Our assembly line solders small two-row components whose leads arrive too long. Operators now shorten them by hand, one row at a time, and the lengths vary. The line's own automation team needs an enclosed two-axis desktop gantry machine that takes components from their shipping tube, trims both rows and collects them in a small box. It runs in batches, a few hours a week, in a dry room at 15 to 30 °C. Operators change tubes. The cutting tool has to come out for regrinding and be set again with hand tools.

Compressed air at 5 to 6 bar arrives by 6 mm hose, and mains by a standard IEC cord. The plant workshop welds, mills, turns, folds and laser-cuts sheet, routes board, prints plastics and makes simple circuit boards. Outside firms supply castings, mouldings, extrusions, gears, coatings and catalogue parts.

| Need | Target or limit |
|---|---|
| Machines a year | 2 |
| Component body | 19 wide, 12.7 long, 8 mm high; up to 20 g |
| Leads | rows 15.24 mm apart, pitch 2.54 mm, up to 5 a row; 7 mm long, 0.5 x 0.25 mm, soft copper alloy |
| Shipping tube | 22 x 18 x 540 mm |
| Lead left under the body | 4.5 mm at most |
| Rate | at least 5 components a minute |
| Bench space, doors shut, tube fitted | 500 wide, 950 deep, 400 mm high |
| Mass | 12 kg at most, so that one person can move it |
| Electrical side | 12 V DC, 55 W at most |
| Guarding | with the doors shut, no hand reaches the cutter or the axes |
| Stop | a stop button or an opened door halts motion and releases the cutter; restart only by a separate button |

## Design

**What one cycle has to do**

Five components a minute leaves 12 s for each. In that time one component must leave the queue, have two rows cut and reach the box. A 540 mm tube holds 540 / 12.7 = 42.5, that is 42 whole components, so the feed must work with a full tube and with the last one.

The forces are small. A 20 g component weighs 0.2 N. Five leads of 0.5 x 0.25 mm, at an assumed shear strength of 300 MPa, need 5 x 0.125 x 300 = 188 N at the blades. Feeding and guarding are the harder problems.

**One nipper and two nests**

Two nippers could cut both rows at once, but a tool with enough force has a 34 mm barrel, and two of those cannot lie side by side 15.24 mm apart. A punch and die would cut both rows too, but needs a matched tool set for two machines a year. I use one bought air nipper and move the component.

The nipper's middle lies 7.62 mm right of the first nest's middle, under the right row. After the first cut the gantry lifts the component, shifts it 15.24 mm and sets it in a second nest, where the left row hangs in the same slot. The component lies on its belly both times, so both rows are cut at one height.

The nipper comes from below at 21 degrees, and its blades are ground so that their tops lie level. The nest is at z 133 and the cutting edge at 115.6 + 13.6 = 129.2, which leaves 3.8 mm of lead. The blade tops run 0.5 mm under the nest's floor.

**Feeding from a nearly flat tube**

I take friction in the tube as 0.3 to 0.4. A tube at 30 degrees would feed by weight, but its end would stand about 144 + 540 sin 30 + 9 = 423 mm high, over the limit. At 25 degrees the slope is 0.47, too little margin over 0.4. I choose 10 degrees and shake the track.

Track, socket and tube form one body on two stainless spring leaves, 25 x 56 x 0.3 mm. A 1,800 rpm gear motor with a 0.4 mm crank shakes it at 30 Hz: 0.0004 x (2π x 30)² = 14.2 m/s², or 1.45 g. If a full tube of 20 g components moves with the 0.4 kg track, the crank needs at most 1.24 x 14.2 x 0.0004 = 0.007 Nm; the motor is rated at 0.015.

Each leaf bends over 36 mm, at 3 x 200,000 x 0.3 x 0.4 / 36² = 56 MPa, low for spring steel, which endures 300 MPa or more. The tube overhangs to the rear, so the rear leaf is pressed by 8.7 x 264 / 66 = 35 N. The moving mass lies about 80 mm above the crank's rod, so shaking adds up to 17.6 x 80 / 66 = 21 N. The leaf buckles at about 86 N.

A solenoid moves a yoke with two pins. At rest one pin holds the queue. Pushed, that pin withdraws and a padded pin clamps the second component, so only the first runs on.

**Carrying the component**

The 6 mm suction cup holds π x 2.5² x 0.05 = 1 N at -50 kPa, five times the heaviest component. A sprung needle gives 2 mm after touching and presses the component into its nest with about 1.7 N, so the height need not be exact.

*Horizontal axis.* At 150 mm/s a belt with 40 mm a turn needs 225 rpm; an 8 mm lead screw would need 1,125, where a small stepper loses torque. The 0.4 Nm motor gives 0.4 / 0.00637 = 62.8 N at rest, and I count on 40 N running. About 0.8 kg brought to speed in 0.1 s asks 1.2 N plus seal drag. One 12 mm guide would carry the weight, but two, 58 mm apart, cut the tilt from any given play about fivefold. Travel is 170 mm.

*Vertical axis.* An air cylinder has two natural stops, and this cycle uses several heights. A screw of 8 mm lead gives about 0.2 x 2π / 0.008 x 0.4 = 63 N running. The slide runs on one ball guide, and a pillow block steadies the screw's foot. There is no brake. The slide, about 0.15 kg by estimate, turns the screw with at most 1.5 x 0.008 / 2π = 0.002 Nm; the detent of such a motor is usually 0.01 Nm or more, and holds it.

A drag chain behind the wall carries the lift motor's and switch's wires and the vacuum hose.

**Cutting force and setting**

At 5 bar, less its spring, the 28 mm piston gives 280 N. Its cone, 18 degrees to the axis, gives each jaw 280 / (2 tan 18) = 431 N, and the 42 to 26 lever makes 696 N at the blades before friction. That is 3.7 times the shear estimate, which allows for friction and wear.

The nipper is clamped in a printed body that tilts from 15 to 21 degrees, on a foot that slides 29 mm. Any steeper, the jaws would meet the nest. The cut lies about 116 mm ahead of the tilt pivot, so 0.35 degrees flatter lowers it by 0.7 mm and uses up the 4.5 mm limit. The tilt must be set with a gauge component and locked.

**Chassis and guard**

Base, wall and gussets are 10 mm MDF. Aluminium plate of that thickness would add about 3.3 kg in base and wall alone and take the machine past 12 kg. Plate of 5 mm would stay under it, but MDF is lighter still and quick to route. MDF needs the dry room the brief promises; screws on slots and under the feeder get large washers.

The guard is 20 x 20 aluminium profile, 340 x 290 x 350 mm, with 3 mm clear acrylic and a door on each side. The electrics stand behind the wall under a sloping 5 mm cover. Slots in the base let in air, which leaves over the cover.

Between wall and top rail a gap 47 mm high remains, and the drag chain moves outside it, so a hand could reach in from the rear. A screen of 1 mm aluminium on the rear posts encloses both, 5 mm clear of the chain at front and rear. The chain arches when the carriage pushes it together, and would touch a lid level with the roof, only 8 mm above it. The lid therefore lies 45 mm above the chain and is folded down to the roof. The screen ends 6.5 mm from the cover's edge, which leaves the air its way out, and a notch 12 mm wide lets in the vacuum hose.

**Making two a year**

No moulding or casting tool pays for itself at this number. Flat acrylic and spring leaves are laser-cut, MDF is routed and profiles are sawn. The rear screen and the box for trimmed components are cut and folded from 1 mm aluminium, with 3 mm inside the bends. Brackets for motor and valves, carriage, feeder and cradle are printed in PETG, with threaded inserts for most screws that end in plastic. The motor bracket, the idler fork and the cradle's foot and tilt body are solid; pin guides are drilled after printing. Stem, nozzle cone and crank are turned. Motors, guides, screw, nipper, valves and pump are bought.

**Power, air and the stop**

A sealed 12 V, 5 A supply keeps mains off the boards. Pump, valves, solenoid and shaker take 0.8 + 3 x 0.25 + 2 x 0.35 = 2.25 A; with the steppers I allow 3.5 A.

Stop button, rocker and two reed switches at each door lie in series with the coils of two relays, whose contacts are also in series. Opening any switch cuts motors and valves. The unpowered exhaust valve then vents the nipper and the vacuum valve lets the component drop. Only the start button pulls the relays in again. Plug series or pin counts differ between the stop loop, start button, signals and outputs, so a wrong plug cannot bypass the stop.

**Assembly and service**

The guard's bottom frame and posts go together first. The finished machine is lowered in and bolted to the rear posts; top rails, doors, front and roof follow, then the rear cover and the screen, which is lowered over the drag chain. The tube pulls out at the rear against a ball plunger. Four screws in the clamp's cap and a set screw at the side free the nipper for regrinding; it must be drawn forward from under the nest before it can be lifted.

**Check against the brief**

- Two a year: met, with no dedicated tooling.
- Component, leads and tube: fit by size. Reliable feeding and a clean cut of five leads are to be tested.
- Lead left: met at 3.8 mm at 21 degrees; missed if the tilt is set more than 0.35 degrees flatter.
- Rate: feed 2.2 s, lifts 2.8, cuts 1.6, travel 1.7 and release 0.8 make 9.1 s, or 6.6 a minute; to be tested.
- Space: met, about 435 x 850 x 390 mm over hoses, handles, tube and rear screen, within 500 x 950 x 400.
- Mass: about 10 kg by estimate; to be weighed.
- Electrical side: met, 12 x 3.5 = 42 W plus about 1 W for logic, of the 55 W allowed.
- Air and mains: met, with a push-in union for 6 mm hose and an IEC C14 socket at the left.
- Room at 15 to 30 °C: not shown for the printed motor mounts. PETG softens from about 70 °C; the steppers' temperature in a 30 °C room has to be worked out, and their current cut or the mounts milled from aluminium if it comes near that.
- Guarding: met for a hand, open for a finger. At the rear the screen closes the 47 mm gap; the openings left around it are at most 12 mm wide, which stops a hand, though not a fingertip. At the hose's notch the chain's arm comes within about 70 mm, where ISO 13857 asks 100 mm behind a 12 mm slot; the notch must be closed round the hose before release.
- Stop and restart: missed so far. The stop loop and the start button are provided, to be tested, but the relays are ordinary ones, not a certified safety unit. They must be replaced by relays with force-guided contacts, wired so that a welded contact blocks the restart. That circuit has to be worked out, and the driver board may have to grow for it.
- Regrinding and resetting with hand tools: provided; lifting the nipper out through a door, with the front panel on, is to be tested.

The box for trimmed components hangs on a ledge at the right, under the place where the gantry lets go. A tube's 42 components, each 19 x 12.7 x 11.8 mm with its leads, take 120 cm³ packed tight and, if half the heap is air, 240 cm³. Inside, the box measures 68 x 78 x 69 mm, or 366 cm³: a level heap lies 45 mm deep, and 24 mm remain for its peak. A nib 0.8 mm high on the ledge snaps into the window in the box's rear wall, so that shaking doesn't lift the box off. Tipped forward at its foot and lifted 3.5 mm, the box comes off its ledge and out through the right door.

There is no tray for the cut leads, which fall on the base; one has to be added. The left door opens wide only after the nipper's hose is pulled from its Y fitting. This stays open too: the hose must be led clear of the door, or the buyer asked whether it may be pulled each time.

The model that follows does not yet have the new relays. The machine cannot be released until they are in.

design.py (build123d, millimetres) builds the pieces and their assembly, and ends with product, the parts list, where each made piece names the folder of its shop programs. Its other words: bodies: what moves as one, the first standing still; joins: how the copies of a body hold; joints: a tree, each at 0 in the pose drawn; loops: pins that close a linkage; couples: gears, screws, belts and cables; followers: pushed along until they touch; springs: their two ends; cables: drawn only; order: each copy with the way it comes from, and how far; show: about six seconds of the product at work; yearly: how many are made in a year; spec: the ratings, loads, sizes and flows of such a product; drives: what moves each axis; tools: tool points with their payload; unit: two parts of one bought reducer or screw; tolerances: datums, sizes and fits that matter, by piece. Part 1 of 4:

FILE: design.py
"""Lead trimmer: a two-axis suction gantry and an air nipper on an MDF chassis, in an acrylic guard."""

import math
from collections import defaultdict
from contextlib import contextmanager
from functools import cache

from build123d import *


X, Y, Z = Vector(1, 0, 0), Vector(0, 1, 0), Vector(0, 0, 1)
SIDES = (-1, 1)
CUT = Mode.SUBTRACT

# Holes
M2_CLEAR, M3_CLEAR, M4_CLEAR, M6_CLEAR = 2.4, 3.4, 4.5, 6.6
PILOT_22, PILOT_29 = 1.8, 2.4  # for tapping screws of 2.2 and 2.9
NUT_HEIGHT = {2: 1.6, 3: 2.4, 4: 3.2}
WASHER, LARGE_WASHER = {3: (3.2, 7, 0.5), 4: (4.3, 9, 0.8)}, {3: (3.2, 9, 0.8), 4: (4.3, 12, 1)}
INSERT_LENGTH = {3: 5, 4: 6}

# Guard: 20 x 20 profile with 6 mm slots
PROFILE, SLOT, LIP, SLOT_DEPTH, CORE = 20, 6, 1.8, 6, 5
WIDTH, DEPTH, HEIGHT = 340, 290, 350
INNER_X, POST_X = WIDTH / 2 - PROFILE, (WIDTH - PROFILE) / 2
POST_Y = (PROFILE / 2, DEPTH - PROFILE / 2)
RAIL_Z = (PROFILE / 2, HEIGHT - PROFILE / 2)
POST_THREAD = 16
GLAZING = 3
GUARD_GAP = 5  # to all that travels
ANGLE, ANGLE_WIDTH, ANGLE_WALL, ANGLE_TOE, ANGLE_RIB, ANGLE_HOLE = 20, 18, 2.8, 4, 2, 10
FRONT_SCREWS = [(x, z) for x in (-POST_X, 0, POST_X) for z in (RAIL_Z[0], HEIGHT / 2, RAIL_Z[1]) if x or z in RAIL_Z]
HOSE_PORT, HOSE_TIE = (-133, 32), Vector(-125, 5.5, 32)

# Doors
DOOR_GAP, DOOR_CORNER = 3, 25
DOOR_Y = (PROFILE + DOOR_GAP, DEPTH - PROFILE - DOOR_GAP)
DOOR_HEIGHT = HEIGHT - 2 * (PROFILE + DOOR_GAP)
LEAF, HINGE_HEIGHT, HINGE_REACH, HINGE_HOLE, HINGE_PITCH = 5, 30, 20, 11.5, 14
HINGE_Y, HINGE_RISE = POST_Y[0] + HINGE_HOLE, 117
HANDLE_Y, HANDLE_RISE, HANDLE_D, HANDLE_LENGTH = 255, 32, 13, 22
CATCH_Y, CATCH_NOSE, CATCH_PITCH, MAGNET, STRIKER = 258, 7.5, 44, (12, 5), (10, 3)
CATCH_FACE = WIDTH / 2 - GLAZING - MAGNET[1]
REED, REED_PITCH, REED_DEPTH = (3, 10), 17, 3.2

# Chassis
MDF = 10
BASE_TOP, BASE_FRONT, BASE_REAR, BASE_HALF = 33, 82, 468, 149.5
BASE_UNDER = BASE_TOP - MDF
WALL_FRONT, WALL_TOP = 278, 283
WALL_REAR = WALL_FRONT + MDF
BAY_X = INNER_X - MDF
FEET = [(s * x, y) for x, y in ((130, 95), (120, 452)) for s in SIDES]
FRONT_ANGLE_X, REAR_ANGLE_X, GUSSET_ANGLE_Y, TOP_ANGLE_Z, GUARD_ANGLE_Z = 131, 106, (321, 423), 262, (42, 242)
GUSSET_TOP, GUSSET_KNEE, GUSSET_SLOPE = 272, (308, 260), 54
COVER, COVER_SPAN = 5, (2, 284)
CLIP, CLIP_AT, CLIP_REACH, CLIP_DROP, CLIP_PITCH = 4, (45, 250), 16, 14, 14
BELT_WINDOW, MOTOR_WINDOW = ((-94, 134), (194, 229)), ((96, 145), (150, 206))
WALL_PORTS = [(117, 57), (-20, 126.5), (-132, 150)]
GUSSET_PORT, GUSSET_PORT_D = (392, 116), 16
LEDGE_AT, LEDGE_PITCH, LEDGE = (36, 146), 20, 4
SHEET, FOLD = 1, 3  # folded sheet and the radius inside its bends
PARTS_BOX, PARTS_BOX_AT = (70, 80, 70), Vector(LEDGE_AT[0], WALL_FRONT - LEDGE, LEDGE_AT[1] - 7)  # width, depth and height; middle of its rear rim
SCREEN_Z, SCREEN_SCREWS = (270, 390), (300, 335)  # high enough for the chain to arch

# Motors: NEMA 17
MOTOR, MOTOR_LENGTH, MOTOR_PITCH, MOTOR_PILOT, SHAFT, SHAFT_LENGTH, SHAFT_FLAT = 42.3, 40, 31, 22, 5, 22, 2
FRONT_BELL, REAR_BELL, TIE_BOLT, TIE_SEAT = 11, 12, 32, 2.5
MOTOR_HOLES = [(a * MOTOR_PITCH / 2, b * MOTOR_PITCH / 2) for a in SIDES for b in SIDES]

# Guides: MGN12H
GUIDE_HEIGHT, GUIDE_PITCH, GUIDE_SEAT = 8, 25, 3.5
BLOCK, BLOCK_LENGTH, BLOCK_STEEL, BLOCK_TOP, BLOCK_PITCH, BLOCK_THREAD = 27, 45.4, 34, 13, 20, 3.5
BLOCK_HOLES = [(a * BLOCK_PITCH / 2, b * BLOCK_PITCH / 2) for a in SIDES for b in SIDES]

# X axis: GT2 belt, 6 wide
X_RANGE = (-48, 122)
X_RAIL_END, X_RAIL_LENGTH, X_RAIL_GAP = 89.5, 235, 58
X_RAIL_HOLES = [12.5 + GUIDE_PITCH * k for k in range(9)]
X_RAIL_SCREWS = [X_RAIL_HOLES[k] for k in (0, 2, 4, 7, 8)]
CARRIAGE = Vector(-69, WALL_FRONT - BLOCK_TOP, 209)
X_RAIL_Z = [CARRIAGE.Z + s * X_RAIL_GAP / 2 for s in SIDES]
X_MOTOR, X_BRACKET = Vector(121, 266.5, 194), 4
X_BRACKET_BOLTS = [(y, z) for y in (296, 314) for z in (184, 200)]
TEETH, BELT_PITCH, BELT_WIDTH, BELT_CORD, BELT_BACK, BELT_TOOTH = 20, 2, 6, 0.25, 0.63, 0.75
PULLEY_R = TEETH * BELT_PITCH / (2 * math.pi)
PULLEY_TIP = PULLEY_R - BELT_CORD
BELT_Z = 210.5
IDLER, IDLER_GAP, FORK_ARM, FORK_SCREW = Vector(-138, X_MOTOR.Y, BELT_Z), 9.6, 8.2, (6.5, 9)
FORK_TOE, TONGUE_X, TONGUE_HALF, JACK_Y, FORK_TRAVEL = 38, 24, 7, 297, 2
AXLE_SINK = 5.6  # the idler's axle ends inside the fork, which the carriage passes
BELT_SEAT = X_MOTOR.Y - PULLEY_TIP - BELT_BACK - CARRIAGE.Y
CLAMP_X, CLAMP_PITCH = 1, 16
X_SWITCH = Vector(85, WALL_FRONT, 161)  # the lower block presses its lever by 1.8 at the end of the range
LEVER_PIVOT, LEVER_SWING = (-8, 8.1), 10

# Z axis: Tr8x8 screw, KP08 pillow block
Z_RANGE = (-40, 2)  # the last 2 press the home switch
PLATE = 15
Z_STOP_REACH, Z_STOP_WEB = 10, 3
SCREW = Vector(-51, 227, 0)
SCREW_D, SCREW_LEAD, SCREW_SPAN = 8, 8, (152, 262)
Z_MOTOR, SHELF, SHELF_SEAT = SCREW + Z * 285, 5, 4
COUPLING_Z, COUPLING_D, COUPLING_LENGTH = 253, 19, 25
PILLOW_Z, PILLOW_HEIGHT, PILLOW_PITCH, PILLOW_WIDTH, PILLOW_FOOT = 158.5, 15, 42, 13, 5
SLIDE = Vector(-86, CARRIAGE.Y - PLATE - BLOCK_TOP, 230)
Z_RAIL_TOP, Z_RAIL_LENGTH = 256, 100
Z_RAIL_HOLES = [12.5 + GUIDE_PITCH * k for k in range(4)]
SLIDE_HALF, ARM, NUT_PITCH = 15, (2, 13), 16
SLIDE_CLAMP = (-20.5, -3)
TRIP = Vector(-21, 222, 274.6)
Z_SWITCH, SWITCH_PITCH, SWITCH_THICK = Vector(-22.5, 226.5, 288.5), 9.5, 6.4
NOZZLE_Y = 225
STEM_D, STEM_Z, STEM_LENGTH, HOSE_D = 10, 200, 100, 6
STEM_BORE, STEM_SEAT, STEM_THREAD, CONE_THREAD, RUN_OUT, STEM_RELIEF = 5, 14, 17, 6, 2, (6.4, 3)
CONE_LENGTH, SPIGOT, NEEDLE_D, NEEDLE_OUT = 24, 15, 2, 9
CONE_BORE, BARREL_D, BARREL_PILOT, BARREL_LENGTH, NEEDLE_STROKE, NEEDLE_SPRING = (2.5, 18), 3, 2.8, 22, 5, (7, 21)

# Drag chain
CHAIN_FLOOR, CHAIN_R, CHAIN_LOOP_X, CHAIN_WIDTH, CHAIN_HEIGHT, CHAIN_END = 274, 28, -79, 18, 14, 18
CHAIN_Y = DEPTH + GUARD_GAP + CHAIN_WIDTH / 2
CHAIN_LINKS = (14, 7, 2)  # lying, in the loop, on top
CHAIN_PITCH = 2 * CHAIN_R * math.sin(math.pi / 2 / CHAIN_LINKS[1])
CHAIN_FIXED = Vector(CHAIN_LOOP_X + CHAIN_LINKS[0] * CHAIN_PITCH, CHAIN_Y, CHAIN_FLOOR)
CHAIN_MOVING = Vector(CHAIN_LOOP_X + CHAIN_LINKS[2] * CHAIN_PITCH, CHAIN_Y, CHAIN_FLOOR + 2 * CHAIN_R)
CHAIN_PINS = [Vector(CHAIN_LOOP_X + x, CHAIN_Y, CHAIN_FLOOR + CHAIN_HEIGHT / 2 + CHAIN_R + z) for x, z in (
    *((CHAIN_PITCH * k, -CHAIN_R) for k in range(CHAIN_LINKS[0], 0, -1)),
    *((-CHAIN_R * math.sin(k * math.pi / CHAIN_LINKS[1]), -CHAIN_R * math.cos(k * math.pi / CHAIN_LINKS[1])) for k in range(CHAIN_LINKS[1])),
    *((CHAIN_PITCH * k, CHAIN_R) for k in range(CHAIN_LINKS[2] + 1)))]
CHAIN_STILL = 8  # these links never leave the shelf
CHAIN_SCREWS, CHAIN_END_FLOOR = [(12, -4), (12, 4)], 2
SHELF_BOLT_X, SHELF_BOLT_Z, CHAIN_ARM, CHAIN_ARM_BOSS, CHAIN_ARM_DROP, CHAIN_ARM_PLAY = (-105, 40, 112), 260, 3.6, 5, 6, 1

# Feeder, for parts with two rows 15.24 apart and leads up to 7 long
ROW, PART = 15.24, (19, 12.7, 8)  # the part's width, length and height
NEST = Vector(SLIDE.X, NOZZLE_Y, 133)
FEED_SLOPE, FEED_LEVEL, FEED_FLANGE, FEED_FACE, FEED_END = 10, 6, 4, WALL_FRONT - 1.5, WALL_REAR + 4
FEED_BOLTS = [(x, z) for x in (-8, 8) for z in (-41, -20)]
FEED_STOP, FEED_PILOT, FEED_PILOT_Z, FEED_FOOT = -6.3, (8, 3), -30.5, -45
TRACK_HALF, TRACK_DEPTH, CHANNEL, HEADROOM = 12.5, 10.4, PART[0] / 2 + 0.3, PART[2] + 0.8
TUBE_WIDTH, TUBE_SPAN, TUBE_LENGTH, TUBE_GROOVE = 22, (-8, 10), 540, 5.4
SOCKET_LENGTH, FUNNEL, BALL_AT, BALL_PLUNGER = 84, (3.5, 10), (20, 6), 9
SENSOR = Vector(2, -14, 5)

# Escapement. At rest, the gate pin holds the queue 8.6 clear of the part in the nest.
# Pushed by the solenoid, the yoke draws that pin and clamps the second part, so that only the first runs on.
SOLENOID, SOLENOID_LENGTH, GATE_STROKE, FINGER_X = Vector(27, 3.5, -8.5), 26, 4, (72, 78)
SOLENOID_SCREWS, SOLENOID_BACK, SOLENOID_ARM, PLUNGER_TAIL = (6, 20), 8, 8, FINGER_X[1] - 9.5
GATE_PINS, PIN_D, PIN_LENGTH, PIN_SEAT, PAD = [(-7.3, 13), (14.4, 33)], 4, 14, 5, 2  # (x, y) of the inner ends of gate and clamp
YOKE_Z, YOKE_LUG, PIN_BORE, PIN_GUIDE = (-15.5, -12), (22.5, 25.5), 4.1, 4.2

# Shaker. Track, socket and tube stand on two leaves, and a crank shakes them along y: 0.4 at 30 Hz is 1.45 g.
# On the 10 degree slope that brings a part from the gate to the stop in 0.7 s at a friction of 0.4, and still feeds at 0.6.
# A shake lasts 1 s; the motor is run down over its last 0.3 s, which leaves the part against the stop.
THROW, SHAKER_RPM, SHAKE, RUN_DOWN = 0.4, 1800, 1, 0.3
SPRING_LEAF, LEAF_GRIP, LEAF_PITCH, STRIP = (2 * TRACK_HALF, 56, 0.3), 10, 16, 2
LEAVES = [Vector(NEST.X, 294, 90), Vector(NEST.X, 360, 112)]  # the middles of their front faces
PEDESTAL_Y, PEDESTAL_BOLTS = (310, 337), [(x, y) for x in (-7, 7) for y in (315.5, 331.5)]
SHAKER, SHAKER_PLATE, SHAKER_PITCH, SHAKER_SHAFT = Vector(NEST.X + TRACK_HALF, 334, 94), 3, 17, 4
BEARING, BEARING_PLAY, ROD_LENGTH, ROD_LUG, ROD_SHOULDER = (4, 13, 5), 0.15, 28, 3.5, (11.4, 0.6)  # 624
CRANK_D, CRANK_HUB, CRANK_COLLAR, CRANK_BORE, CRANK_SCREW = 10, 10, (6, WASHER[4][2]), 7.5, 3
CRANK_PIN_D, CRANK_PIN_BAND = BEARING[0] + 0.005, 0.004  # k6, pressed into the 624's inner ring

# Nipper and cradle; u runs along the nipper from the jaws' pivot, w up from its axis
NIPPER_AT, NIPPER_TILT, NIPPER_D, NIPPER_BORE = Vector(NEST.X + ROW / 2, 202, 115.6), 21, 34, 28
JAW_OPEN, JAW_THICK, JAW_HEEL, JAW_HEEL_R, WEDGE_ANGLE, JAW_SPRING = 5, 8, (6.75, -42), 2.25, 18, 11
NIPPER_TAIL, NIPPER_INLET, SILENCER = -134, -5, (8, -2)
CRADLE_HALF, CRADLE_INNER, CLAMP_SPAN, SADDLE_TOP, CAP_TOP = 28, 17.5, (-100, -52), 3, 25
CAP_SCREWS = [(s * 23, u) for s in SIDES for u in (-93, -61)]
TILT_PIVOT, TILT_LOCK = (-108, -23), (-38, -27)  # set low, so that their inserts clear the barrel
TILT_BORE, TILT_PLAY, TILT_RANGE, BARREL_SCREW = 4.3, 0.15, (-6, 0), (-79, -5)  # 15 to 21 degrees; any steeper, the jaws meet the nest
STUD_X, STUD_Y, SLIDE_RANGE, FOOT_RAIL = 35, (90, 171), (-27, 2), 10

# Air and electrics
VALVE_Y, VALVE_Z, VALVE_X, VALVE_PORT, VALVE_SCREW = 339, 122, (16, 40), 12, 9
VALVE_BOLTS = [(-10, -16), (10, -16)]
AIR_INLET, MAINS_WINDOW = (410, 85), ((346, 384), (36, 62))
PANEL, PANEL_D, PANEL_DEPTH = {"Stop button": (308, 192), "Start button": (308, 162), "USB socket": (378, 84)}, 16, 24  # in the left gusset
VENTS, VENT = [(x, 406) for x in (18, 36, 54, 72, 90)], (8, 50)  # air rises past the board and leaves over the cover
BOX_AT, BOX_HALF, BOX_SIDE, BOX_WALL = Vector(128, 180, BASE_TOP), 15, [(0, 0), (0, 12), (33, 36), (40, 36), (40, 0)], 2.4
BOX_SCREWS = [(-9, 34), (9, 34)]
ROCKER_AT, LAMP_AT = 13, 30
SUPPLY_AT, SUPPLY, STRAP_X, STRAP_PITCH = Vector(-77, 365, BASE_TOP), (125, 50, 31.5), (-112, -20.5), 64
SUPPLY_OUTLET, POST_HEIGHT, PCB = 24, 12, 1.6
PUMP_AT, PUMP_HOLES = Vector(-66, 421, BASE_TOP + POST_HEIGHT), [(x, y) for x in (-49, 49) for y in (-12, 12)]
CONTROLLER_AT, CONTROLLER_HOLES = Vector(93.6, 364.3, BASE_TOP + POST_HEIGHT), [(14, 2.5), (15.2, 50.8), (96.5, 2.5), (90.2, 50.8)]  # Mega 2560 pattern
BOARD_AT, BOARD, BOARD_RADIUS = Vector(-6, 370, BASE_TOP + POST_HEIGHT), (120, 72), 2
BOARD_HOLES = [(x, y) for x in (4.5, BOARD[0] - 4.5) for y in (4.5, BOARD[1] - 4.5)]
PIN_PITCH = {"XH": 2.5, "PH": 2}  # JST series
OUTPUTS = ("pump", "fill", "exhaust", "gate", "shaker", "vacuum")
PLUGS = {"supply": (6.5, 30), "stop": (4.5, 56), "start": (4.5, 47), "controller": (83, 58), "X motor": (83, 7), "Z motor": (98.5, 7),  # pin 1 of each socket
         **{name: (13 + 9.5 * k, 7) for k, name in enumerate(("lamp", "rocker", "left door", "right door", "X home", "Z home", "sensor"))},
         **{name: (16 + 10.5 * k, 65) for k, name in enumerate(OUTPUTS)}}
# Series and pin count keep the stop loop, the start button, the signals and the power outputs apart; two-core leads take the outer pins
PLUG_GROUPS = {("PH", 2): ("stop", "rocker", "left door", "right door"), ("PH", 3): ("lamp", "X home", "Z home"), ("PH", 4): ("start",),
               ("XH", 2): OUTPUTS, ("XH", 3): ("sensor",), ("XH", 4): ("X motor", "Z motor")}
PLUG_KINDS = {name: kind for kind, names in PLUG_GROUPS.items() for name in names}
USB_MOUTH, USB_SHELL = Vector(-6, 38, PCB + 5.5), (9, 8.4, 7.8)  # type B, on the controller


# Features

def aim(at, way, across=None):
    """A place at a point, with its z along way."""
    way = Vector(way).normalized()
    return Location(Plane(Vector(at), across or (Y if abs(way.X) > 0.9 else X), way))


def about(half, middle=0):
    return middle - half, middle + half


def block(x, y, z, mode=Mode.ADD):
    """A box between two values on each axis."""
    with Locations(Pos(sum(x) / 2, sum(y) / 2, sum(z) / 2)):
        Box(*(abs(b - a) for a, b in (x, y, z)), mode=mode)


def boss(d, at, way, length, mode=Mode.ADD):
    with Locations(aim(at, way)):
        Cylinder(d / 2, length, align=(Align.CENTER, Align.CENTER, Align.MIN), mode=mode)


def bore(d, at, way, depth):
    boss(d, at, way, depth, CUT)


def lead_in(d, at, way, size=0.5):
    """The chamfer at the mouth of a bore."""
    with Locations(aim(at, way)):
        Cone(d / 2 + size, d / 2, size, align=(Align.CENTER, Align.CENTER, Align.MIN), mode=CUT)


def insert_seat(d, at, way, depth):
    bore(d + 1, at, way, depth)


def outline(points):
    """A face in XY from corners (x, y) or (x, y, radius), its normal up."""
    turn = sum(a[0] * b[1] - b[0] * a[1] for a, b in zip(points, [*points[1:], points[0]]))
    face = Face(Wire.make_polygon([p[:2] for p in (points if turn > 0 else points[::-1])]))
    for x, y, radius in (p for p in points if len(p) == 3):
        face = face.fillet_2d(radius, [min(face.vertices(), key=lambda v: math.hypot(v.X - x, v.Y - y))])
    return face


def rounded(x, y, radius):
    return [(x[0], y[0], radius), (x[1], y[0], radius), (x[1], y[1], radius), (x[0], y[1], radius)]


def prism(points, axis, span, mode=Mode.ADD, at=Location()):
    """An outline extruded between two values: (y, z) along "x", (x, z) along "y", (x, y) along "z"."""
    plane, way = {"x": (Plane.YZ, X), "y": (Plane.XZ, Y), "z": (Plane.XY, Z)}[axis]
    face = outline(points).moved(at * Pos(way * span[0]) * Location(plane))
    extrude(face, span[1] - span[0], dir=(at * Pos(way)).position - at.position, mode=mode)


def flare(narrow, wide, span, mode=CUT, at=Location(), radius=0):
    """A loft along y between two rectangles, each (x from, to), (z from, to)."""
    ends = [outline([p if radius else p[:2] for p in rounded(*section, radius)]) for section in (narrow, wide)]
    loft([face.moved(at * Pos(Y * y) * Location(Plane.XZ)) for face, y in zip(ends, span)], mode=mode)


def turned(points, at=Location(), mode=Mode.ADD):
    """An outline (radius, z) revolved about the z of a place."""
    revolve(outline(points).moved(at * Location(Plane.XZ)), Axis(at), mode=mode)


def slot(d, start, end, way, depth):
    start, end = Vector(start), Vector(end)
    ends = rounded(about((end - start).length / 2 + 0.01), about(d / 2), 0)
    prism([p[:2] for p in ends], "z", (0, depth), CUT, aim((start + end) / 2, way, (end - start).normalized()))
    for at in (start, end):
        bore(d, at, way, depth)


def hexagon(flats):
    return [(flats / math.sqrt(3) * math.cos(math.radians(a)), flats / math.sqrt(3) * math.sin(math.radians(a))) for a in range(0, 360, 60)]


def octagon(size, corner):
    a, b = size / 2, size / 2 - corner
    return [(a, b), (b, a), (-b, a), (-a, b), (-a, -b), (-b, -a), (b, -a), (a, -b)]


def rotated(point, degrees):
    c, s = math.cos(math.radians(degrees)), math.sin(math.radians(degrees))
    return point[0] * c - point[1] * s, point[0] * s + point[1] * c


def spot(place, *point):
    """Where a point of a placed piece lies."""
    return (place * Pos(*point)).position


def heading(place, way):
    return spot(place, way) - place.position


# Places that several pieces share

def feed_rise(y):
    """Height of the feeder's rib over the nest, y behind the nest's middle."""
    return (y - FEED_LEVEL) * math.tan(math.radians(FEED_SLOPE))


def on_slope(along, out=0):
    """(y, z) of a point along the gussets' sloping edge and out from it."""
    y, z = rotated((along, out), -GUSSET_SLOPE)
    return GUSSET_KNEE[0] + y, GUSSET_KNEE[1] + z


def pin_guide(side):
    """How far the guide of the gate pin (-1) or the clamp pin (1) reaches from the track's middle: to 0.5 short of the yoke."""
    return abs(GATE_PINS[side > 0][0]) + PIN_LENGTH - PIN_SEAT - 0.5 - (GATE_STROKE if side > 0 else 0)


def reed(side, k):
    """The wired end of a door's lower (-1) or upper (1) switch."""
    return Vector(side * (CATCH_FACE - REED_DEPTH), CATCH_Y - CATCH_NOSE, HEIGHT / 2 + k * REED_PITCH / 2)


def leaf_screws(leaf, end):
    """The two screws at a leaf's lower (-1) or upper (1) end, on its front face."""
    return [LEAVES[leaf] + (s * LEAF_PITCH / 2, 0, end * (SPRING_LEAF[1] - LEAF_GRIP) / 2) for s in SIDES]


def wedge_apex(opening):
    """Where the piston's cone has its apex while it touches the jaws' heels."""
    x, u = rotated(JAW_HEEL, -opening)
    return u + (x - JAW_HEEL_R / math.cos(math.radians(WEDGE_ANGLE))) / math.tan(math.radians(WEDGE_ANGLE))


NIPPER = Pos(NIPPER_AT) * Rot(NIPPER_TILT, 0, 0)
NIPPER_STROKE = round(wedge_apex(0) - wedge_apex(JAW_OPEN), 1) - 0.1
FOOT_AT = Vector(NIPPER_AT.X, STUD_Y[0], BASE_TOP + NUT_HEIGHT[4] + 2 * LARGE_WASHER[4][2])
SOCKET_AT = Vector(NEST.X, FEED_END, NEST.Z + feed_rise(FEED_END - NEST.Y))
TUBE_IN_SOCKET = Rot(FEED_SLOPE, 0, 0)
PIN_ENDS = [Vector(x, y, feed_rise(y) + PART[2] / 2) for x, y in GATE_PINS]
CRANK_PIN = Vector(NEST.X - ROD_LUG - CRANK_COLLAR[1], SHAKER.Y, SHAKER.Z + THROW)
ROD_PIN = CRANK_PIN - Y * ROD_LENGTH
PEDESTAL_AT = Vector(NEST.X, PEDESTAL_Y[0], BASE_TOP)
CONTROLLER_PLACE = Pos(CONTROLLER_AT) * Rot(0, 0, 180)
COVER_PLACE = Pos(0, *on_slope(0, CLIP)) * Rot(-GUSSET_SLOPE, 0, 0)
BOX_SLOPE = Pos(0, *BOX_SIDE[1]) * Rot(math.degrees(math.atan2(BOX_SIDE[2][1] - BOX_SIDE[1][1], BOX_SIDE[2][0])), 0, 0)
STUDS = [(NIPPER_AT.X + s * STUD_X, y) for s in SIDES for y in STUD_Y]
STRAP_BOLTS = [(x, SUPPLY_AT.Y + s * STRAP_PITCH / 2) for x in STRAP_X for s in SIDES]
BAY_POSTS = {name: [(at.X + x, at.Y + y) for x, y in holes]
     for name, at, holes in (("pump", PUMP_AT, PUMP_HOLES), ("controller", CONTROLLER_AT, [(-x, -y) for x, y in CONTROLLER_HOLES]), ("board", BOARD_AT, BOARD_HOLES))}


# Flat pieces: outline, windows, and holes as (x, y, diameter)

def flat(edge, windows, holes, thickness):
    with BuildPart() as plate:
        prism(edge, "z", (0, thickness))
        for window in windows:
            prism(window, "z", (0, thickness), CUT)
        for x, y, d in holes:
            bore(d, (x, y, 0), Z, thickness)
    return plate.part


def roof_layout():
    return rounded(about(WIDTH / 2), about(DEPTH / 2), 1.5), [], [(s * POST_X, y - DEPTH / 2, M6_CLEAR) for s in SIDES for y in POST_Y]


def front_layout():
    return rounded(about(WIDTH / 2), (0, HEIGHT), 1), [], [*((x, z, 5) for x, z in FRONT_SCREWS), (*HOSE_PORT, 12)]


def door_layout():
    """x runs to the rear from the guard's front, y up from its middle."""
    (front, rear), top = DOOR_Y, DOOR_HEIGHT / 2
    edge = [(front, -top, 1), (rear - DOOR_CORNER, -top, 3), (rear, DOOR_CORNER - top, 3), (rear, top - DOOR_CORNER, 3), (rear - DOOR_CORNER, top, 3), (front, top, 1)]
    hinges = [(HINGE_Y + HINGE_HOLE, a * HINGE_RISE + b * HINGE_PITCH / 2, M4_CLEAR) for a in SIDES for b in SIDES]
    return edge, [], [*hinges, (HANDLE_Y, HANDLE_RISE, M4_CLEAR), (CATCH_Y, 0, M4_CLEAR)]


def cover_layout():
    """y runs down the slope. The window leads the tube into the socket's funnel, and stands clear of it while it is shaken."""
    tube = COVER_PLACE.inverse() * Pos(SOCKET_AT) * TUBE_IN_SOCKET
    way = heading(tube, Y)
    crossings = [(start + way * ((face - start.Z) / way.Z)).Y for start in (spot(tube, 0, 0, w) for w in (TUBE_SPAN[0] - 1.5, TUBE_SPAN[1] + 1.5)) for face in (0, COVER)]
    window = rounded(about(TUBE_WIDTH / 2 + 2, NEST.X), (round(min(crossings)), round(max(crossings))), 1.5)
    return rounded(about(INNER_X), COVER_SPAN, 2), [window], [(s * (INNER_X - CLIP_REACH), y, 5) for s in SIDES for y in CLIP_AT]


def base_layout():
    right = [(BASE_HALF, BASE_FRONT, 10), (BASE_HALF, WALL_REAR - 3), (BAY_X, WALL_REAR - 3, 3), (BAY_X, BASE_REAR, 3)]
    edge = [*right, *((-p[0], *p[1:]) for p in right[::-1])]
    angles = [(FRONT_ANGLE_X, WALL_FRONT - ANGLE_HOLE), (REAR_ANGLE_X, WALL_REAR + ANGLE_HOLE), *((BAY_X - ANGLE_HOLE, y) for y in GUSSET_ANGLE_Y)]
    large = [*FEET, *STUDS, *((s * x, y) for x, y in angles for s in SIDES), *((NEST.X + x, y) for x, y in PEDESTAL_BOLTS)]
    small = [*STRAP_BOLTS, *(p for posts in BAY_POSTS.values() for p in posts), *((BOX_AT.X + x, BOX_AT.Y + y) for x, y in BOX_SCREWS)]
    vents = [rounded(about(VENT[0] / 2, x), about(VENT[1] / 2, y), 3.5) for x, y in VENTS]
    return edge, vents, [*((*p, M4_CLEAR) for p in large), *((*p, M3_CLEAR) for p in small)]


def wall_layout():
    """As seen from the front, y up from the bench."""
    ((left, right), (low, high)), ((start, end), (floor, roof)) = BELT_WINDOW, MOTOR_WINDOW
    window = [(left, low, 5), (start, low, 2), (start, floor, 4), (end, floor, 4), (end, roof, 4), (right, roof, 2), (right, high, 5), (left, high, 5)]
    track = rounded(about(TRACK_HALF + 1.5, NEST.X), (NEST.Z + FEED_FOOT - 1.5, round(SOCKET_AT.Z + TRACK_DEPTH + 1.5)), 3)
    tension = [*(rounded(about(1.5 + FORK_TRAVEL, IDLER.X + FORK_SCREW[0]), about(1.75, IDLER.Z + s * FORK_SCREW[1]), 1.7) for s in SIDES),
               rounded(about(TONGUE_HALF + FORK_TRAVEL + 3, IDLER.X + TONGUE_X), about(TONGUE_HALF + 0.3, IDLER.Z), 3)]
    angles = [(FRONT_ANGLE_X, BASE_TOP + ANGLE_HOLE), (REAR_ANGLE_X, BASE_TOP + ANGLE_HOLE), (BAY_X - ANGLE_HOLE, TOP_ANGLE_Z)]
    large = [*((s * x, z) for x, z in angles for s in SIDES), *((x, SHELF_BOLT_Z) for x in SHELF_BOLT_X)]
    small = [*((X_RAIL_END - x, z) for x in X_RAIL_SCREWS for z in X_RAIL_Z), *((LEDGE_AT[0] + s * LEDGE_PITCH / 2, LEDGE_AT[1]) for s in SIDES)]
    switch = [(X_SWITCH.X, X_SWITCH.Z + s * SWITCH_PITCH / 2, M2_CLEAR) for s in SIDES]
    holes = [*((*p, M4_CLEAR) for p in large), *((*p, M3_CLEAR) for p in small), *switch, *((*p, 8) for p in WALL_PORTS)]
    return rounded(about(BASE_HALF), (BASE_TOP, WALL_TOP), 1), [window, track, *tension], holes


def gusset_layout(side):
    """x runs to the rear from the guard's front, y up from the bench."""
    heel = GUSSET_KNEE[1] - (BASE_REAR - GUSSET_KNEE[0]) * math.tan(math.radians(GUSSET_SLOPE))
    edge = [(WALL_REAR, BASE_UNDER), (BASE_REAR, BASE_UNDER, 3), (BASE_REAR, heel, 3), (*GUSSET_KNEE, 4), (GUSSET_KNEE[0], GUSSET_TOP, 2), (WALL_REAR, GUSSET_TOP)]
    large = [*((y, BASE_TOP + ANGLE_HOLE) for y in GUSSET_ANGLE_Y), (WALL_REAR + ANGLE_HOLE, TOP_ANGLE_Z), *((DEPTH + ANGLE_HOLE, z) for z in GUARD_ANGLE_Z),
             *((VALVE_Y + y, VALVE_Z + z) for y, z in VALVE_BOLTS), *(X_BRACKET_BOLTS if side > 0 else [(JACK_Y, IDLER.Z)])]
    clips = [(*on_slope(at + s * CLIP_PITCH / 2, -CLIP_DROP), M3_CLEAR) for at in CLIP_AT for s in SIDES]
    panel = [(*AIR_INLET, 14.5), *((*p, PANEL_D + 0.2) for p in PANEL.values())]
    holes = [*((*p, M4_CLEAR) for p in large), *clips, (*GUSSET_PORT, GUSSET_PORT_D), *(panel if side < 0 else [])]
    return edge, [rounded(*MAINS_WINDOW, 3)] if side < 0 else [], holes


def leaf_layout():
    (width, length, _), reach = SPRING_LEAF, (SPRING_LEAF[1] - LEAF_GRIP) / 2
    return rounded(about(width / 2), about(length / 2), 1), [], [(a * LEAF_PITCH / 2, b * reach, 3.2) for a in SIDES for b in SIDES]


def strip_layout():
    return rounded(about(SPRING_LEAF[0] / 2), about(LEAF_GRIP / 2), 1), [], [(s * LEAF_PITCH / 2, 0, M3_CLEAR) for s in SIDES]


@cache
def make_spring_leaf():
    return flat(*leaf_layout(), SPRING_LEAF[2])


@cache
def make_leaf_strip():
    return flat(*strip_layout(), STRIP)


@cache
def make_roof():
    return flat(*roof_layout(), GLAZING)


@cache
def make_front_panel():
    return flat(*front_layout(), GLAZING)


@cache
def make_door():
    return flat(*door_layout(), GLAZING)


@cache
def make_rear_cover():
    return flat(*cover_layout(), COVER)


@cache
def make_base():
    return flat(*base_layout(), MDF)


@cache
def make_wall():
    return flat(*wall_layout(), MDF)


@cache
def make_left_gusset():
    return flat(*gusset_layout(-1), MDF)


@cache
def make_right_gusset():
    return flat(*gusset_layout(1), MDF)


# Profiles

def profile_outline():
    half, corner, wing = PROFILE / 2, 1.5, 5.5
    lip, floor = half - LIP, half - SLOT_DEPTH
    groove = [(half, SLOT / 2 + 0.3), (half - 0.3, SLOT / 2), (lip, SLOT / 2), (lip, wing), (6.6, wing), (floor, 2.9)]
    arc = [tuple(half - corner + v for v in rotated((corner, 0), a)) for a in (0, 22.5, 45, 67.5, 90)]
    side = [*((x, -y) for x, y in groove), *groove[::-1], *arc]
    return [rotated(p, a) for a in (0, 90, 180, 270) for p in side]


def profile(length, thread=0):
    with BuildPart() as bar:
        prism(profile_outline(), "z", (0, length))
        bore(CORE, (0, 0, 0), Z, length)
        if thread:
            bore(6, (0, 0, length), -Z, thread)  # M6
    return bar.part


@cache
def make_post():
    return profile(HEIGHT, POST_THREAD)


@cache
def make_cross_rail():
    return profile(WIDTH - 2 * PROFILE)


@cache
def make_side_rail():
    return profile(DEPTH - 2 * PROFILE)


# Printed pieces

@cache
def make_handle():
    with BuildPart() as handle:
        turned([(0, 0), (HANDLE_D / 2, 0), (HANDLE_D / 2, HANDLE_LENGTH - 1.5), (HANDLE_D / 2 - 1.5, HANDLE_LENGTH), (0, HANDLE_LENGTH)])
        insert_seat(4, (0, 0, 0), Z, 8)
    return handle.part


@cache
def make_catch():
    """Origin: on the rear post's slot; +x faces the door.
    A reed switch lies in it on each side of the striker, along the door and ahead of the magnet's axis, where the field is strongest with the door shut."""
    face, y = CATCH_FACE - POST_X, CATCH_Y - (DEPTH - PROFILE)
    with BuildPart() as catch:
        prism(rounded((-7, 6), about(CATCH_PITCH / 2 + 6), 3), "y", (-3, 0))
        prism(rounded((y - CATCH_NOSE, 0), about(16), 2), "x", (-7, face))
        bore(STRIKER[0] + 0.1, (face, y, 0), -X, STRIKER[1])
        for s in SIDES:
            bore(M4_CLEAR, (0, 0, s * CATCH_PITCH / 2), -Y, 3)
            bore(REED[0] + 0.2, (face - REED_DEPTH, y - CATCH_NOSE, s * REED_PITCH / 2), Y, REED[1] + 0.5)
    return catch.part


@cache
def make_cover_clip():
    """Origin: on the gusset's outer face, at its sloping edge."""
    with BuildPart() as clip:
        prism([(-13, CLIP), (-13, -22, 3), (13, -22, 3), (13, CLIP)], "x", (0, 3))
        block((-CLIP_REACH - 6, 3), about(13), (0, CLIP))
        block((-CLIP_REACH - 6, -MDF - 0.5), about(13), (-4, 0))
        insert_seat(4, (-CLIP_REACH, 0, CLIP), -Z, 8)
        for s in SIDES:
            bore(M3_CLEAR, (0, s * CLIP_PITCH / 2, -CLIP_DROP), X, 3)
    return clip.part


@cache
def make_ledge():
    """The box for finished parts hangs on it. Origin: on the wall, between the screws."""
    with BuildPart() as ledge:
        # a hooked nose for the box's window, a long leg for its rear wall to lean on, and a nib that snaps in at the window's foot
        prism([(0, 4.5), (-LEDGE, 4.5), (-LEDGE, -13), (-LEDGE - 1.3, -13), (-LEDGE - 1.3, -10), (-LEDGE - 4.5, -10), (-LEDGE - 4.5, -17), (-LEDGE, -17),
               (-LEDGE, -60), (0, -60)], "x", about(14.5))
        prism([(1 - LEDGE, -19.8), (-LEDGE, -19.8), (-LEDGE - 0.8, -20.6), (-LEDGE - 0.8, -20.9), (-LEDGE, -21.3), (1 - LEDGE, -21.3)], "x", about(2.5))
        for s in SIDES:
            bore(M3_CLEAR, (s * LEDGE_PITCH / 2, 0, 0), -Y, LEDGE)
    return ledge.part


@cache
def make_motor_bracket():
    """Origin: the middle of the X motor's face. The tail passes the wall and is bolted to the right gusset."""
    gusset, wall, tail = BAY_X - X_MOTOR.X, WALL_REAR - X_MOTOR.Y + 1, 54
    with BuildPart() as bracket:
        prism([(-22, -18), (-18, -22), (18, -22), (22, -18), (22, wall - 2), (gusset, wall - 2), (gusset, tail), (4, tail), (-22, wall + 6)], "z", (0, X_BRACKET))
        block((gusset - 5, gusset), (wall - 0.5, tail), (-17, 11))
        prism([(-22, 0), (gusset - 5, 0), (gusset - 5, -17), (-22, -8)], "y", (wall - 0.5, wall + 2.5))  # ribs against the belt's pull
        prism([(-12, 0), (gusset - 5, 0), (gusset - 5, -17)], "y", (37, 40))
        bore(MOTOR_PILOT + 0.6, (0, 0, 0), Z, X_BRACKET)
        lead_in(MOTOR_PILOT + 0.6, (0, 0, 0), Z)
        for x, y in MOTOR_HOLES:
            bore(M3_CLEAR, (x, y, 0), Z, X_BRACKET)
        for y, z in X_BRACKET_BOLTS:
            bore(M4_CLEAR, (gusset, y - X_MOTOR.Y, z - X_MOTOR.Z), -X, 5)
            bore(8.6, (gusset - 5, y - X_MOTOR.Y, z - X_MOTOR.Z), -X, 40)
    return bracket.part


@cache
def make_idler_fork():
    """Origin: the idler's middle. Its right face is the carriage's left stop.
    A jack screw behind the wall draws the tongue to tension the belt, and holds it; the long foot takes the tipping."""
    wall, top, jack = WALL_FRONT - IDLER.Y, IDLER_GAP / 2 + FORK_ARM, JACK_Y - IDLER.Y
    with BuildPart() as fork:
        prism([(-10, wall), (-10, -7, 5), (10, -7, 1), (10, 2.5), (FORK_TOE, wall - 3.5), (FORK_TOE, wall)], "z", about(top))
        block((-10, 10), (-7, wall - 2), about(IDLER_GAP / 2), CUT)
        block((10, FORK_TOE), (0, wall - 3.5), about(IDLER_GAP / 2), CUT)
        left, right = about(TONGUE_HALF, TONGUE_X)
        prism([(left, wall), (left, jack + 6, 2), (right, jack + 6, 2), (right, wall)], "z", about(TONGUE_HALF))
        bore(3.2, (0, 0, -top), Z, 2 * top)
        bore(6, (0, 0, top), -Z, AXLE_SINK)
        insert_seat(3, (0, 0, -top), Z, 7)
        for s in SIDES:
            insert_seat(3, (FORK_SCREW[0], wall, s * FORK_SCREW[1]), -Y, 7)
        bore(M4_CLEAR, (left, jack, 0), X, 2 * TONGUE_HALF)
        insert_seat(4, (right, jack, 0), -X, 8)
    return fork.part

@cache
def make_carriage():
    """Origin: on the faces of the two X blocks, midway between them."""
    screw, motor, switch = SCREW - CARRIAGE, Z_MOTOR - CARRIAGE, Z_SWITCH - CARRIAGE
    rail_x, belt_z, pillow_z = SLIDE.X - CARRIAGE.X, BELT_Z - CARRIAGE.Z, PILLOW_Z - CARRIAGE.Z
    foot, stop = pillow_z - PILLOW_WIDTH / 2, SLIDE.Z - BLOCK_LENGTH / 2 + Z_RANGE[0] - CARRIAGE.Z
    half, pad, neck, top = 22, screw.Y + PILLOW_HEIGHT, 51, motor.Z + MOTOR_LENGTH - CHAIN_ARM_DROP - CHAIN_ARM_PLAY
    with BuildPart() as carriage:
        prism([(-30, foot, 3), (screw.X, foot), (screw.X, neck - 4, 6), (screw.X + half, neck + 14, 6),
               (screw.X + half, top), (screw.X - half, top), (screw.X - half, neck, 3), (-30, neck, 3)], "y", (-PLATE, 0))
        # pad of the pillow block, and the slide's lower stop
        prism([(screw.X - 27, foot), (screw.X + 27, foot, 3), (screw.X + 27, stop, 3), (screw.X - 27, stop)], "y", (pad, pad + 11))
        for s in SIDES:
            insert_seat(4, (screw.X + s * PILLOW_PITCH / 2, pad, pillow_z), Y, 9)
        # the slide's upper stop, with a web up to the motor shelf
        upper, reach, web = SLIDE.Z + BLOCK_LENGTH / 2 + Z_RANGE[1] - CARRIAGE.Z, (-PLATE - Z_STOP_REACH, -PLATE), screw.X - half
        block((rail_x + 7, web), reach, (upper, neck))
        block((web, web + Z_STOP_WEB), reach, (upper, motor.Z - SHELF))
        # motor shelf, with the pad of the home switch
        prism([(screw.X - half, -PLATE), (screw.X - half, screw.Y - 18), (screw.X - 18, screw.Y - half), (screw.X + 18, screw.Y - half), (screw.X + half, screw.Y - 18),
             (screw.X + half, -PLATE)], "z", (motor.Z - SHELF, motor.Z))
        block((screw.X + 21.6, switch.X), about(11, switch.Y), (motor.Z - SHELF, switch.Z + 4))
        bore(MOTOR_PILOT + 0.6, motor, -Z, SHELF)
        lead_in(MOTOR_PILOT + 0.6, motor, -Z)
        for x, y in MOTOR_HOLES:
            bore(M3_CLEAR, motor + (x, y, 0), -Z, SHELF)
            bore(6.2, motor + (x, y, -SHELF_SEAT), -Z, SHELF - SHELF_SEAT)
        for s in SIDES:
            bore(PILOT_22, switch + Y * s * SWITCH_PITCH / 2, -X, 7)
        # X blocks and Z rail
        for s in SIDES:
            for x, z in BLOCK_HOLES:
                bore(M3_CLEAR, (x, 0, z + s * X_RAIL_GAP / 2), -Y, PLATE)
                bore(6.2, (x, -PLATE, z + s * X_RAIL_GAP / 2), Y, PLATE - 7)
        for z in Z_RAIL_HOLES:
            insert_seat(3, (rail_x, -PLATE, Z_RAIL_TOP - z - CARRIAGE.Z), Y, 6)
        # belt seat, and room for the idler's fork
        block((-30, screw.X), (BELT_SEAT, 0), about(13.6, belt_z), CUT)
        block((-30, CLAMP_X - 12), (-PLATE + 7.2, 0), about(13.6, belt_z), CUT)
        for s in SIDES:
            bore(M3_CLEAR, (CLAMP_X, 0, belt_z + s * CLAMP_PITCH / 2), -Y, PLATE)
            bore(6.2, (CLAMP_X, -PLATE, belt_z + s * CLAMP_PITCH / 2), Y, 4)
    return carriage.part


@cache
def make_belt_clamp():
    """Origin: on the carriage's belt seat. The groove is 0.2 shallower than the belt, and its ribs hold six teeth of each end."""
    with BuildPart() as clamp:
        prism(rounded(about(12), about(12.5), 2), "y", (0, 8))
        block(about(12), (0, 1.2), about(BELT_WIDTH / 2 + 0.3), CUT)
        for x in range(-10, 11, BELT_PITCH):
            block(about(0.4, x), (0.6, 1.2), about(BELT_WIDTH / 2 + 0.3))
        for s in SIDES:
            insert_seat(3, (0, 0, s * CLAMP_PITCH / 2), Y, 8)
    return clamp.part


NUT_SCREWS = [rotated((NUT_PITCH / 2, 0), a) for a in (45, 135, 225, 315)]


@cache
def make_slide():
    """Origin: the middle of the Z block's face. A screw across the slit clamps the stem."""
    screw, trip, stem = SCREW - SLIDE, TRIP - SLIDE, NOZZLE_Y - SLIDE.Y
    with BuildPart() as slide:
        prism([(-SLIDE_HALF, 0), (-SLIDE_HALF, -25, 2), (SLIDE_HALF, -25, 2), (SLIDE_HALF, 0)], "z", about(SLIDE_HALF))
        boss(16, (0, stem, SLIDE_HALF), Z, 3)
        prism([(SLIDE_HALF, 0), (SLIDE_HALF, -22), (trip.X + 5, -22, 4), (trip.X + 5, trip.Y + 5, 4), (screw.X + 14, trip.Y + 7), (screw.X + 10, 3, 3),
             (screw.X - 12, 3, 3), (screw.X - 15, 0)], "z", ARM)
        bore(STEM_D, (0, stem, -SLIDE_HALF), Z, 33)
        lead_in(STEM_D, (0, stem, SLIDE_HALF + 3), -Z)
        block(about(0.75), (-25, stem), (-SLIDE_HALF, SLIDE_HALF + 3), CUT)
        bore(M3_CLEAR, (-SLIDE_HALF, *SLIDE_CLAMP), X, 2 * SLIDE_HALF)
        for x, z in BLOCK_HOLES:
            bore(M3_CLEAR, (x, 0, z), -Y, 25)
            bore(6.2, (x, -5, z), -Y, 20)
        bore(10.5, (screw.X, screw.Y, ARM[1]), -Z, 11)
        lead_in(10.5, (screw.X, screw.Y, ARM[1]), -Z)
        for x, y in NUT_SCREWS:
            bore(PILOT_29, (screw.X + x, screw.Y + y, ARM[1]), -Z, 11)
        bore(M3_CLEAR, (trip.X, trip.Y, ARM[1]), -Z, 11)
        insert_seat(3, (trip.X, trip.Y, ARM[1]), -Z, INSERT_LENGTH[3])
    return slide.part


@cache
def make_chain_arm():
    """Origin: the middle of the Z motor's back. It is seated on the motor alone, and dips under the guard's rear rail."""
    end, rail = (at - Z_MOTOR - Z * MOTOR_LENGTH for at in (CHAIN_MOVING, Vector(0, POST_Y[1], HEIGHT - PROFILE)))
    left, right, rear = end.X - 1, end.X + CHAIN_END, end.Y + CHAIN_WIDTH / 2
    with BuildPart() as arm:
        prism([(-21, 11, 2), (21, 11, 2), (21, 26, 2), (right, 32, 4), (right, rear, 2), (left, rear, 2), (left, end.Y - 11, 3), (-21, 45, 6)], "z", (-CHAIN_ARM_DROP, CHAIN_ARM))
        block(about(22), (10, MOTOR / 2 + 0.6), (-CHAIN_ARM_DROP, 0), CUT)
        block(about(22), about(PROFILE / 2 + GUARD_GAP, rail.Y), (rail.Z - GUARD_GAP, CHAIN_ARM), CUT)
        block((end.X + 2, right - 1), about(CHAIN_WIDTH / 2 - 1, end.Y), (0, end.Z))
        for s in SIDES:
            boss(8, (s * MOTOR_PITCH / 2, MOTOR_PITCH / 2, 0), Z, CHAIN_ARM_BOSS)
            bore(M3_CLEAR, (s * MOTOR_PITCH / 2, MOTOR_PITCH / 2, 0), Z, CHAIN_ARM_BOSS)
        for x, y in CHAIN_SCREWS:
            insert_seat(3, end + (x, y, 0), -Z, end.Z + CHAIN_ARM_DROP)
    return arm.part


@cache
def make_chain_shelf():
    """Origin: on the wall's back, level with the chain's underside."""
    end = CHAIN_FIXED - (0, WALL_REAR, CHAIN_FLOOR)
    reach = end.Y + CHAIN_WIDTH / 2 + 1
    with BuildPart() as shelf:
        prism([(0, 0), (reach, 0), (reach, -5), (4, -5, 2), (4, -22), (0, -22)], "x", (-114, 118))
        for x in SHELF_BOLT_X:
            bore(M4_CLEAR, (x, 0, SHELF_BOLT_Z - CHAIN_FLOOR), Y, 4)
        for x, y in CHAIN_SCREWS:
            insert_seat(3, (end.X + x, end.Y + y, 0), -Z, 5)
    return shelf.part


@cache
def make_feeder():
    """Origin: the middle of the first nest, on the rib that the parts ride astride.
    In either nest the part lies on its belly, and the row to be cut hangs in the slot over the jaws."""
    face, back, end = FEED_FACE - NEST.Y, FEED_END - NEST.Y + 1.5, Pos(SOCKET_AT - NEST) * TUBE_IN_SOCKET
    half, rib, groove, deck, stop, fence = TRACK_HALF, 6.2, -7.5, -3, FEED_STOP, 0.6 - FEED_STOP
    mouth, edge, (left, right) = SOLENOID.Y + SOLENOID_BACK, ROW + rib, about(0.7, ROW / 2)

    def band(low, high):
        return [(mouth, feed_rise(mouth) + low), (back, feed_rise(back) + low), (back, feed_rise(back) + high), (mouth, feed_rise(mouth) + high)]

    with BuildPart() as feeder:
        prism(band(-TRACK_DEPTH, TRACK_DEPTH), "x", about(half))
        prism(rounded(about(16), (FEED_FOOT - 3, feed_rise(face) + 5), 2), "y", (face - FEED_FLANGE, face))
        prism([(22, -7), (face - 2, -2), (face - 2, -36)], "x", about(2))
        r, length = FEED_PILOT[0] / 2, FEED_PILOT[1]
        turned([(0, 0), (r, 0), (r, length - 0.6), (r - 0.6, length), (0, length)], aim((0, face, FEED_PILOT_Z), Y))
        # channel, under two lips that keep the parts from climbing
        prism(band(0, HEADROOM), "x", about(CHANNEL), CUT)
        prism(band(0, 20), "x", about(4), CUT)
        for s in SIDES:
            prism(band(groove, 1), "x", sorted((s * rib, s * CHANNEL)), CUT)
        # seat of the tube's end, and the lead-in from it
        prism([(0, -15), (10, -15), (10, 15), (0, 15)], "x", about(half), CUT, end)
        flare((about(CHANNEL - 0.1), (0.1, HEADROOM - 0.3)), (about(CHANNEL + 1.1), (-0.7, HEADROOM + 0.5)), (-7, 0), at=end)
        for s in SIDES:
            flare((sorted((s * (rib + 0.1), s * (CHANNEL - 0.1))), (groove + 0.2, 1)), (sorted((s * TUBE_GROOVE, s * (CHANNEL + 1.1))), (groove, 1)), (-7, 0), at=end)
        # first nest and end stop
        prism([(-half, -10), (-3.5, -10), (-3.5, deck), (left, deck), (left, -0.7), (rib, 0), (-rib, 0), (-rib, groove), (-CHANNEL, groove), (-CHANNEL, 6), (-half, 6)],
              "y", (stop, mouth))
        prism([(FEED_LEVEL, 0), (mouth, 0), (mouth, feed_rise(mouth))], "x", about(rib))
        prism([(-half, stop), (-half, -20, 1), (SENSOR.X, -20, 1), (SENSOR.X, stop)], "z", (deck, 10))
        block((-half, -3.5), (stop - 2, stop), (groove, -2))
        bore(PILOT_22, SENSOR, -X, 8)
        # second nest, one row to the right, between two low fences
        prism([(right, deck), (edge, deck), (edge, 0), (right + 0.7, 0), (right, -0.7)], "y", (-fence - 2, mouth))
        prism([(-fence - 2, 0), (-fence, 0), (-fence, 2), (-fence - 1, 3), (-fence - 2, 3)], "x", (right + 0.7, edge))
        prism([(mouth, 0), (fence, 0), (fence, 2), (fence + 1, 3), (mouth, 3)], "x", (CHANNEL + 0.4, edge))
        prism([(left, fence), (right, fence), (CHANNEL, mouth), (rib, mouth)], "z", (deck, 0), CUT)
        # arm of the solenoid, with the finger that stops its plunger
        rear, tip = mouth + SOLENOID_ARM, SOLENOID.Y - 7
        prism([(half - 1, mouth), (FINGER_X[0], mouth, 2), (FINGER_X[0], tip), (FINGER_X[1], tip), (FINGER_X[1], rear, 3), (half + 10, rear, 5),
               (half - 1, rear + 11)], "z", about(8.5, SOLENOID.Z))
        block((half - 1, SOLENOID.X), (mouth, rear + 11), (SOLENOID.Z - 8.5, YOKE_Z[1] + 0.5), CUT)
        for x in SOLENOID_SCREWS:
            bore(M3_CLEAR, (SOLENOID.X + x, mouth, SOLENOID.Z), Y, SOLENOID_ARM)
        bore(PILOT_29, (FINGER_X[0], SOLENOID.Y, SOLENOID.Z), X, FINGER_X[1] - FINGER_X[0])
        # guides of the gate pin and the clamp pin
        for s, pin in zip(SIDES, PIN_ENDS):
            reach = pin_guide(s)
            block((s * CHANNEL, s * reach), about(4, pin.Y), about(4, pin.Z))
            bore(PIN_GUIDE, (s * reach, pin.Y, pin.Z), -X * s, reach - CHANNEL)
            lead_in(PIN_GUIDE, (s * reach, pin.Y, pin.Z), -X * s)
        for x, z in FEED_BOLTS:
            bore(M3_CLEAR, (x, face, z), -Y, FEED_FLANGE)
    return feeder.part


@cache
def make_gate_yoke():
    """Origin: the first nest's middle. It passes under the track and carries a pin on each side of it."""
    (gate, clamp), (low, high), lug = PIN_ENDS, YOKE_Z, YOKE_LUG[1]
    left, right, front = gate.X - PIN_LENGTH, clamp.X + PIN_LENGTH, SOLENOID.Y - 4
    with BuildPart() as yoke:
        prism([(left, gate.Y - 4), (left + PIN_SEAT, gate.Y - 4), (left + 10, 13), (lug - 4.5, 13, 1), (lug - 4.5, front), (lug, front), (lug, 22), (right, clamp.Y - 6),
               (right, clamp.Y + 4), (right - PIN_SEAT, clamp.Y + 4), (13, 21, 3), (left, 21, 2)], "z", YOKE_Z)
        prism([(front, high), (front, SOLENOID.Z + 4, 3), (front + 8, SOLENOID.Z + 4, 3), (front + 11, high)], "x", YOKE_LUG)
        bore(M3_CLEAR, (lug, SOLENOID.Y, SOLENOID.Z), -X, lug - YOKE_LUG[0])
        for s, pin, outside in zip(SIDES, PIN_ENDS, (left, right)):
            prism([(pin.Y - 4, high), (pin.Y - 4, pin.Z + 4, 3), (pin.Y + 4, pin.Z + 4, 3), (pin.Y + 4, high)], "x", sorted((outside, outside - s * PIN_SEAT)))
            bore(PIN_BORE, (outside, pin.Y, pin.Z), -X * s, PIN_SEAT)
            lead_in(PIN_BORE, (outside, pin.Y, pin.Z), -X * s)
    return yoke.part


@cache
def make_tube_socket():
    """Origin: where the feeder's rib ends. Its nose passes the wall and carries the feeder; the tube slides in from outside, down to the feeder."""
    nest, pin, (front, rear) = NEST - SOCKET_AT, ROD_PIN - SOCKET_AT, (at - SOCKET_AT for at in LEAVES)
    face, top, slope = FEED_FACE - FEED_END, SPRING_LEAF[1] / 2, TUBE_IN_SOCKET
    side, (low, high), (flared, lead) = TUBE_WIDTH / 2 + 0.3, (TUBE_SPAN[0], TUBE_SPAN[1] + 0.4), FUNNEL

    def section(wall):
        return about(side + wall), (low - wall, high + wall)

    with BuildPart() as socket:
        prism(rounded(*section(3), 2), "y", (0, SOCKET_LENGTH - lead), at=slope)
        flare(section(3), section(flared + 1.6), (SOCKET_LENGTH - lead, SOCKET_LENGTH), Mode.ADD, slope, 2)
        # nose, seats of the leaves, and keel with the rod's lug
        prism([(face, nest.Z + FEED_FOOT), (front.Y - 5, nest.Z + FEED_FOOT), (front.Y - 5, front.Z + top - LEAF_GRIP), (front.Y, front.Z + top - LEAF_GRIP),
               (front.Y, front.Z + top + 0.2), (front.Y + 8, front.Z + top + 0.2), (front.Y + 28, -4), (face, -4)], "x", about(TRACK_HALF))
        prism([(rear.Y, rear.Z + top - LEAF_GRIP), (rear.Y, 3), (rear.Y - 22, 0), (rear.Y - 9, rear.Z + top - LEAF_GRIP)], "x", about(TRACK_HALF))
        prism([(pin.Y - 6, -10), (pin.Y - 6, pin.Z - 6, 5), (pin.Y + 6, pin.Z - 6, 5), (pin.Y + 16, front.Z + top + 4, 6), (rear.Y - 8, rear.Z + top - LEAF_GRIP + 1),
               (rear.Y - 8, 0)], "x", about(ROD_LUG))
        prism([(-30, -TRACK_DEPTH), (0.2, -TRACK_DEPTH), (0.2, 20), (-30, 20)], "x", about(20), CUT, slope)
        # the tube's pocket, its funnel, and a key that enters its groove only the right way up
        prism([p[:2] for p in rounded(*section(0), 0)], "y", (0, SOCKET_LENGTH), CUT, slope)
        flare(section(0), section(flared), (SOCKET_LENGTH - lead, SOCKET_LENGTH), at=slope)
        key, nose = TUBE_GROOVE - 0.5, SOCKET_LENGTH - lead - 4
        prism([p[:2] for p in rounded(about(key), (low - 1, low + 5), 0)], "y", (0.2, nose - 5), at=slope)
        flare((about(key), (low - 1, low + 5)), (about(key - 2), (low - 1, low + 2)), (nose - 5, nose), Mode.ADD, slope)
        ball = spot(slope, side, *BALL_AT)
        boss(10, ball, X, INSERT_LENGTH[4] + 1)
        bore(M4_CLEAR, ball, X, 1)
        insert_seat(4, ball + X * (INSERT_LENGTH[4] + 1), -X, INSERT_LENGTH[4])
        bore(FEED_PILOT[0] + 0.2, (0, face, nest.Z + FEED_PILOT_Z), Y, FEED_PILOT[1] + 0.5)
        lead_in(FEED_PILOT[0] + 0.2, (0, face, nest.Z + FEED_PILOT_Z), Y)
        for x, z in FEED_BOLTS:
            insert_seat(3, (x, face, nest.Z + z), Y, 7)
        for at in leaf_screws(0, 1) + leaf_screws(1, 1):
            insert_seat(3, at - SOCKET_AT, -Y, 7)
        insert_seat(4, (-ROD_LUG, pin.Y, pin.Z), X, 2 * ROD_LUG)
    return socket.part
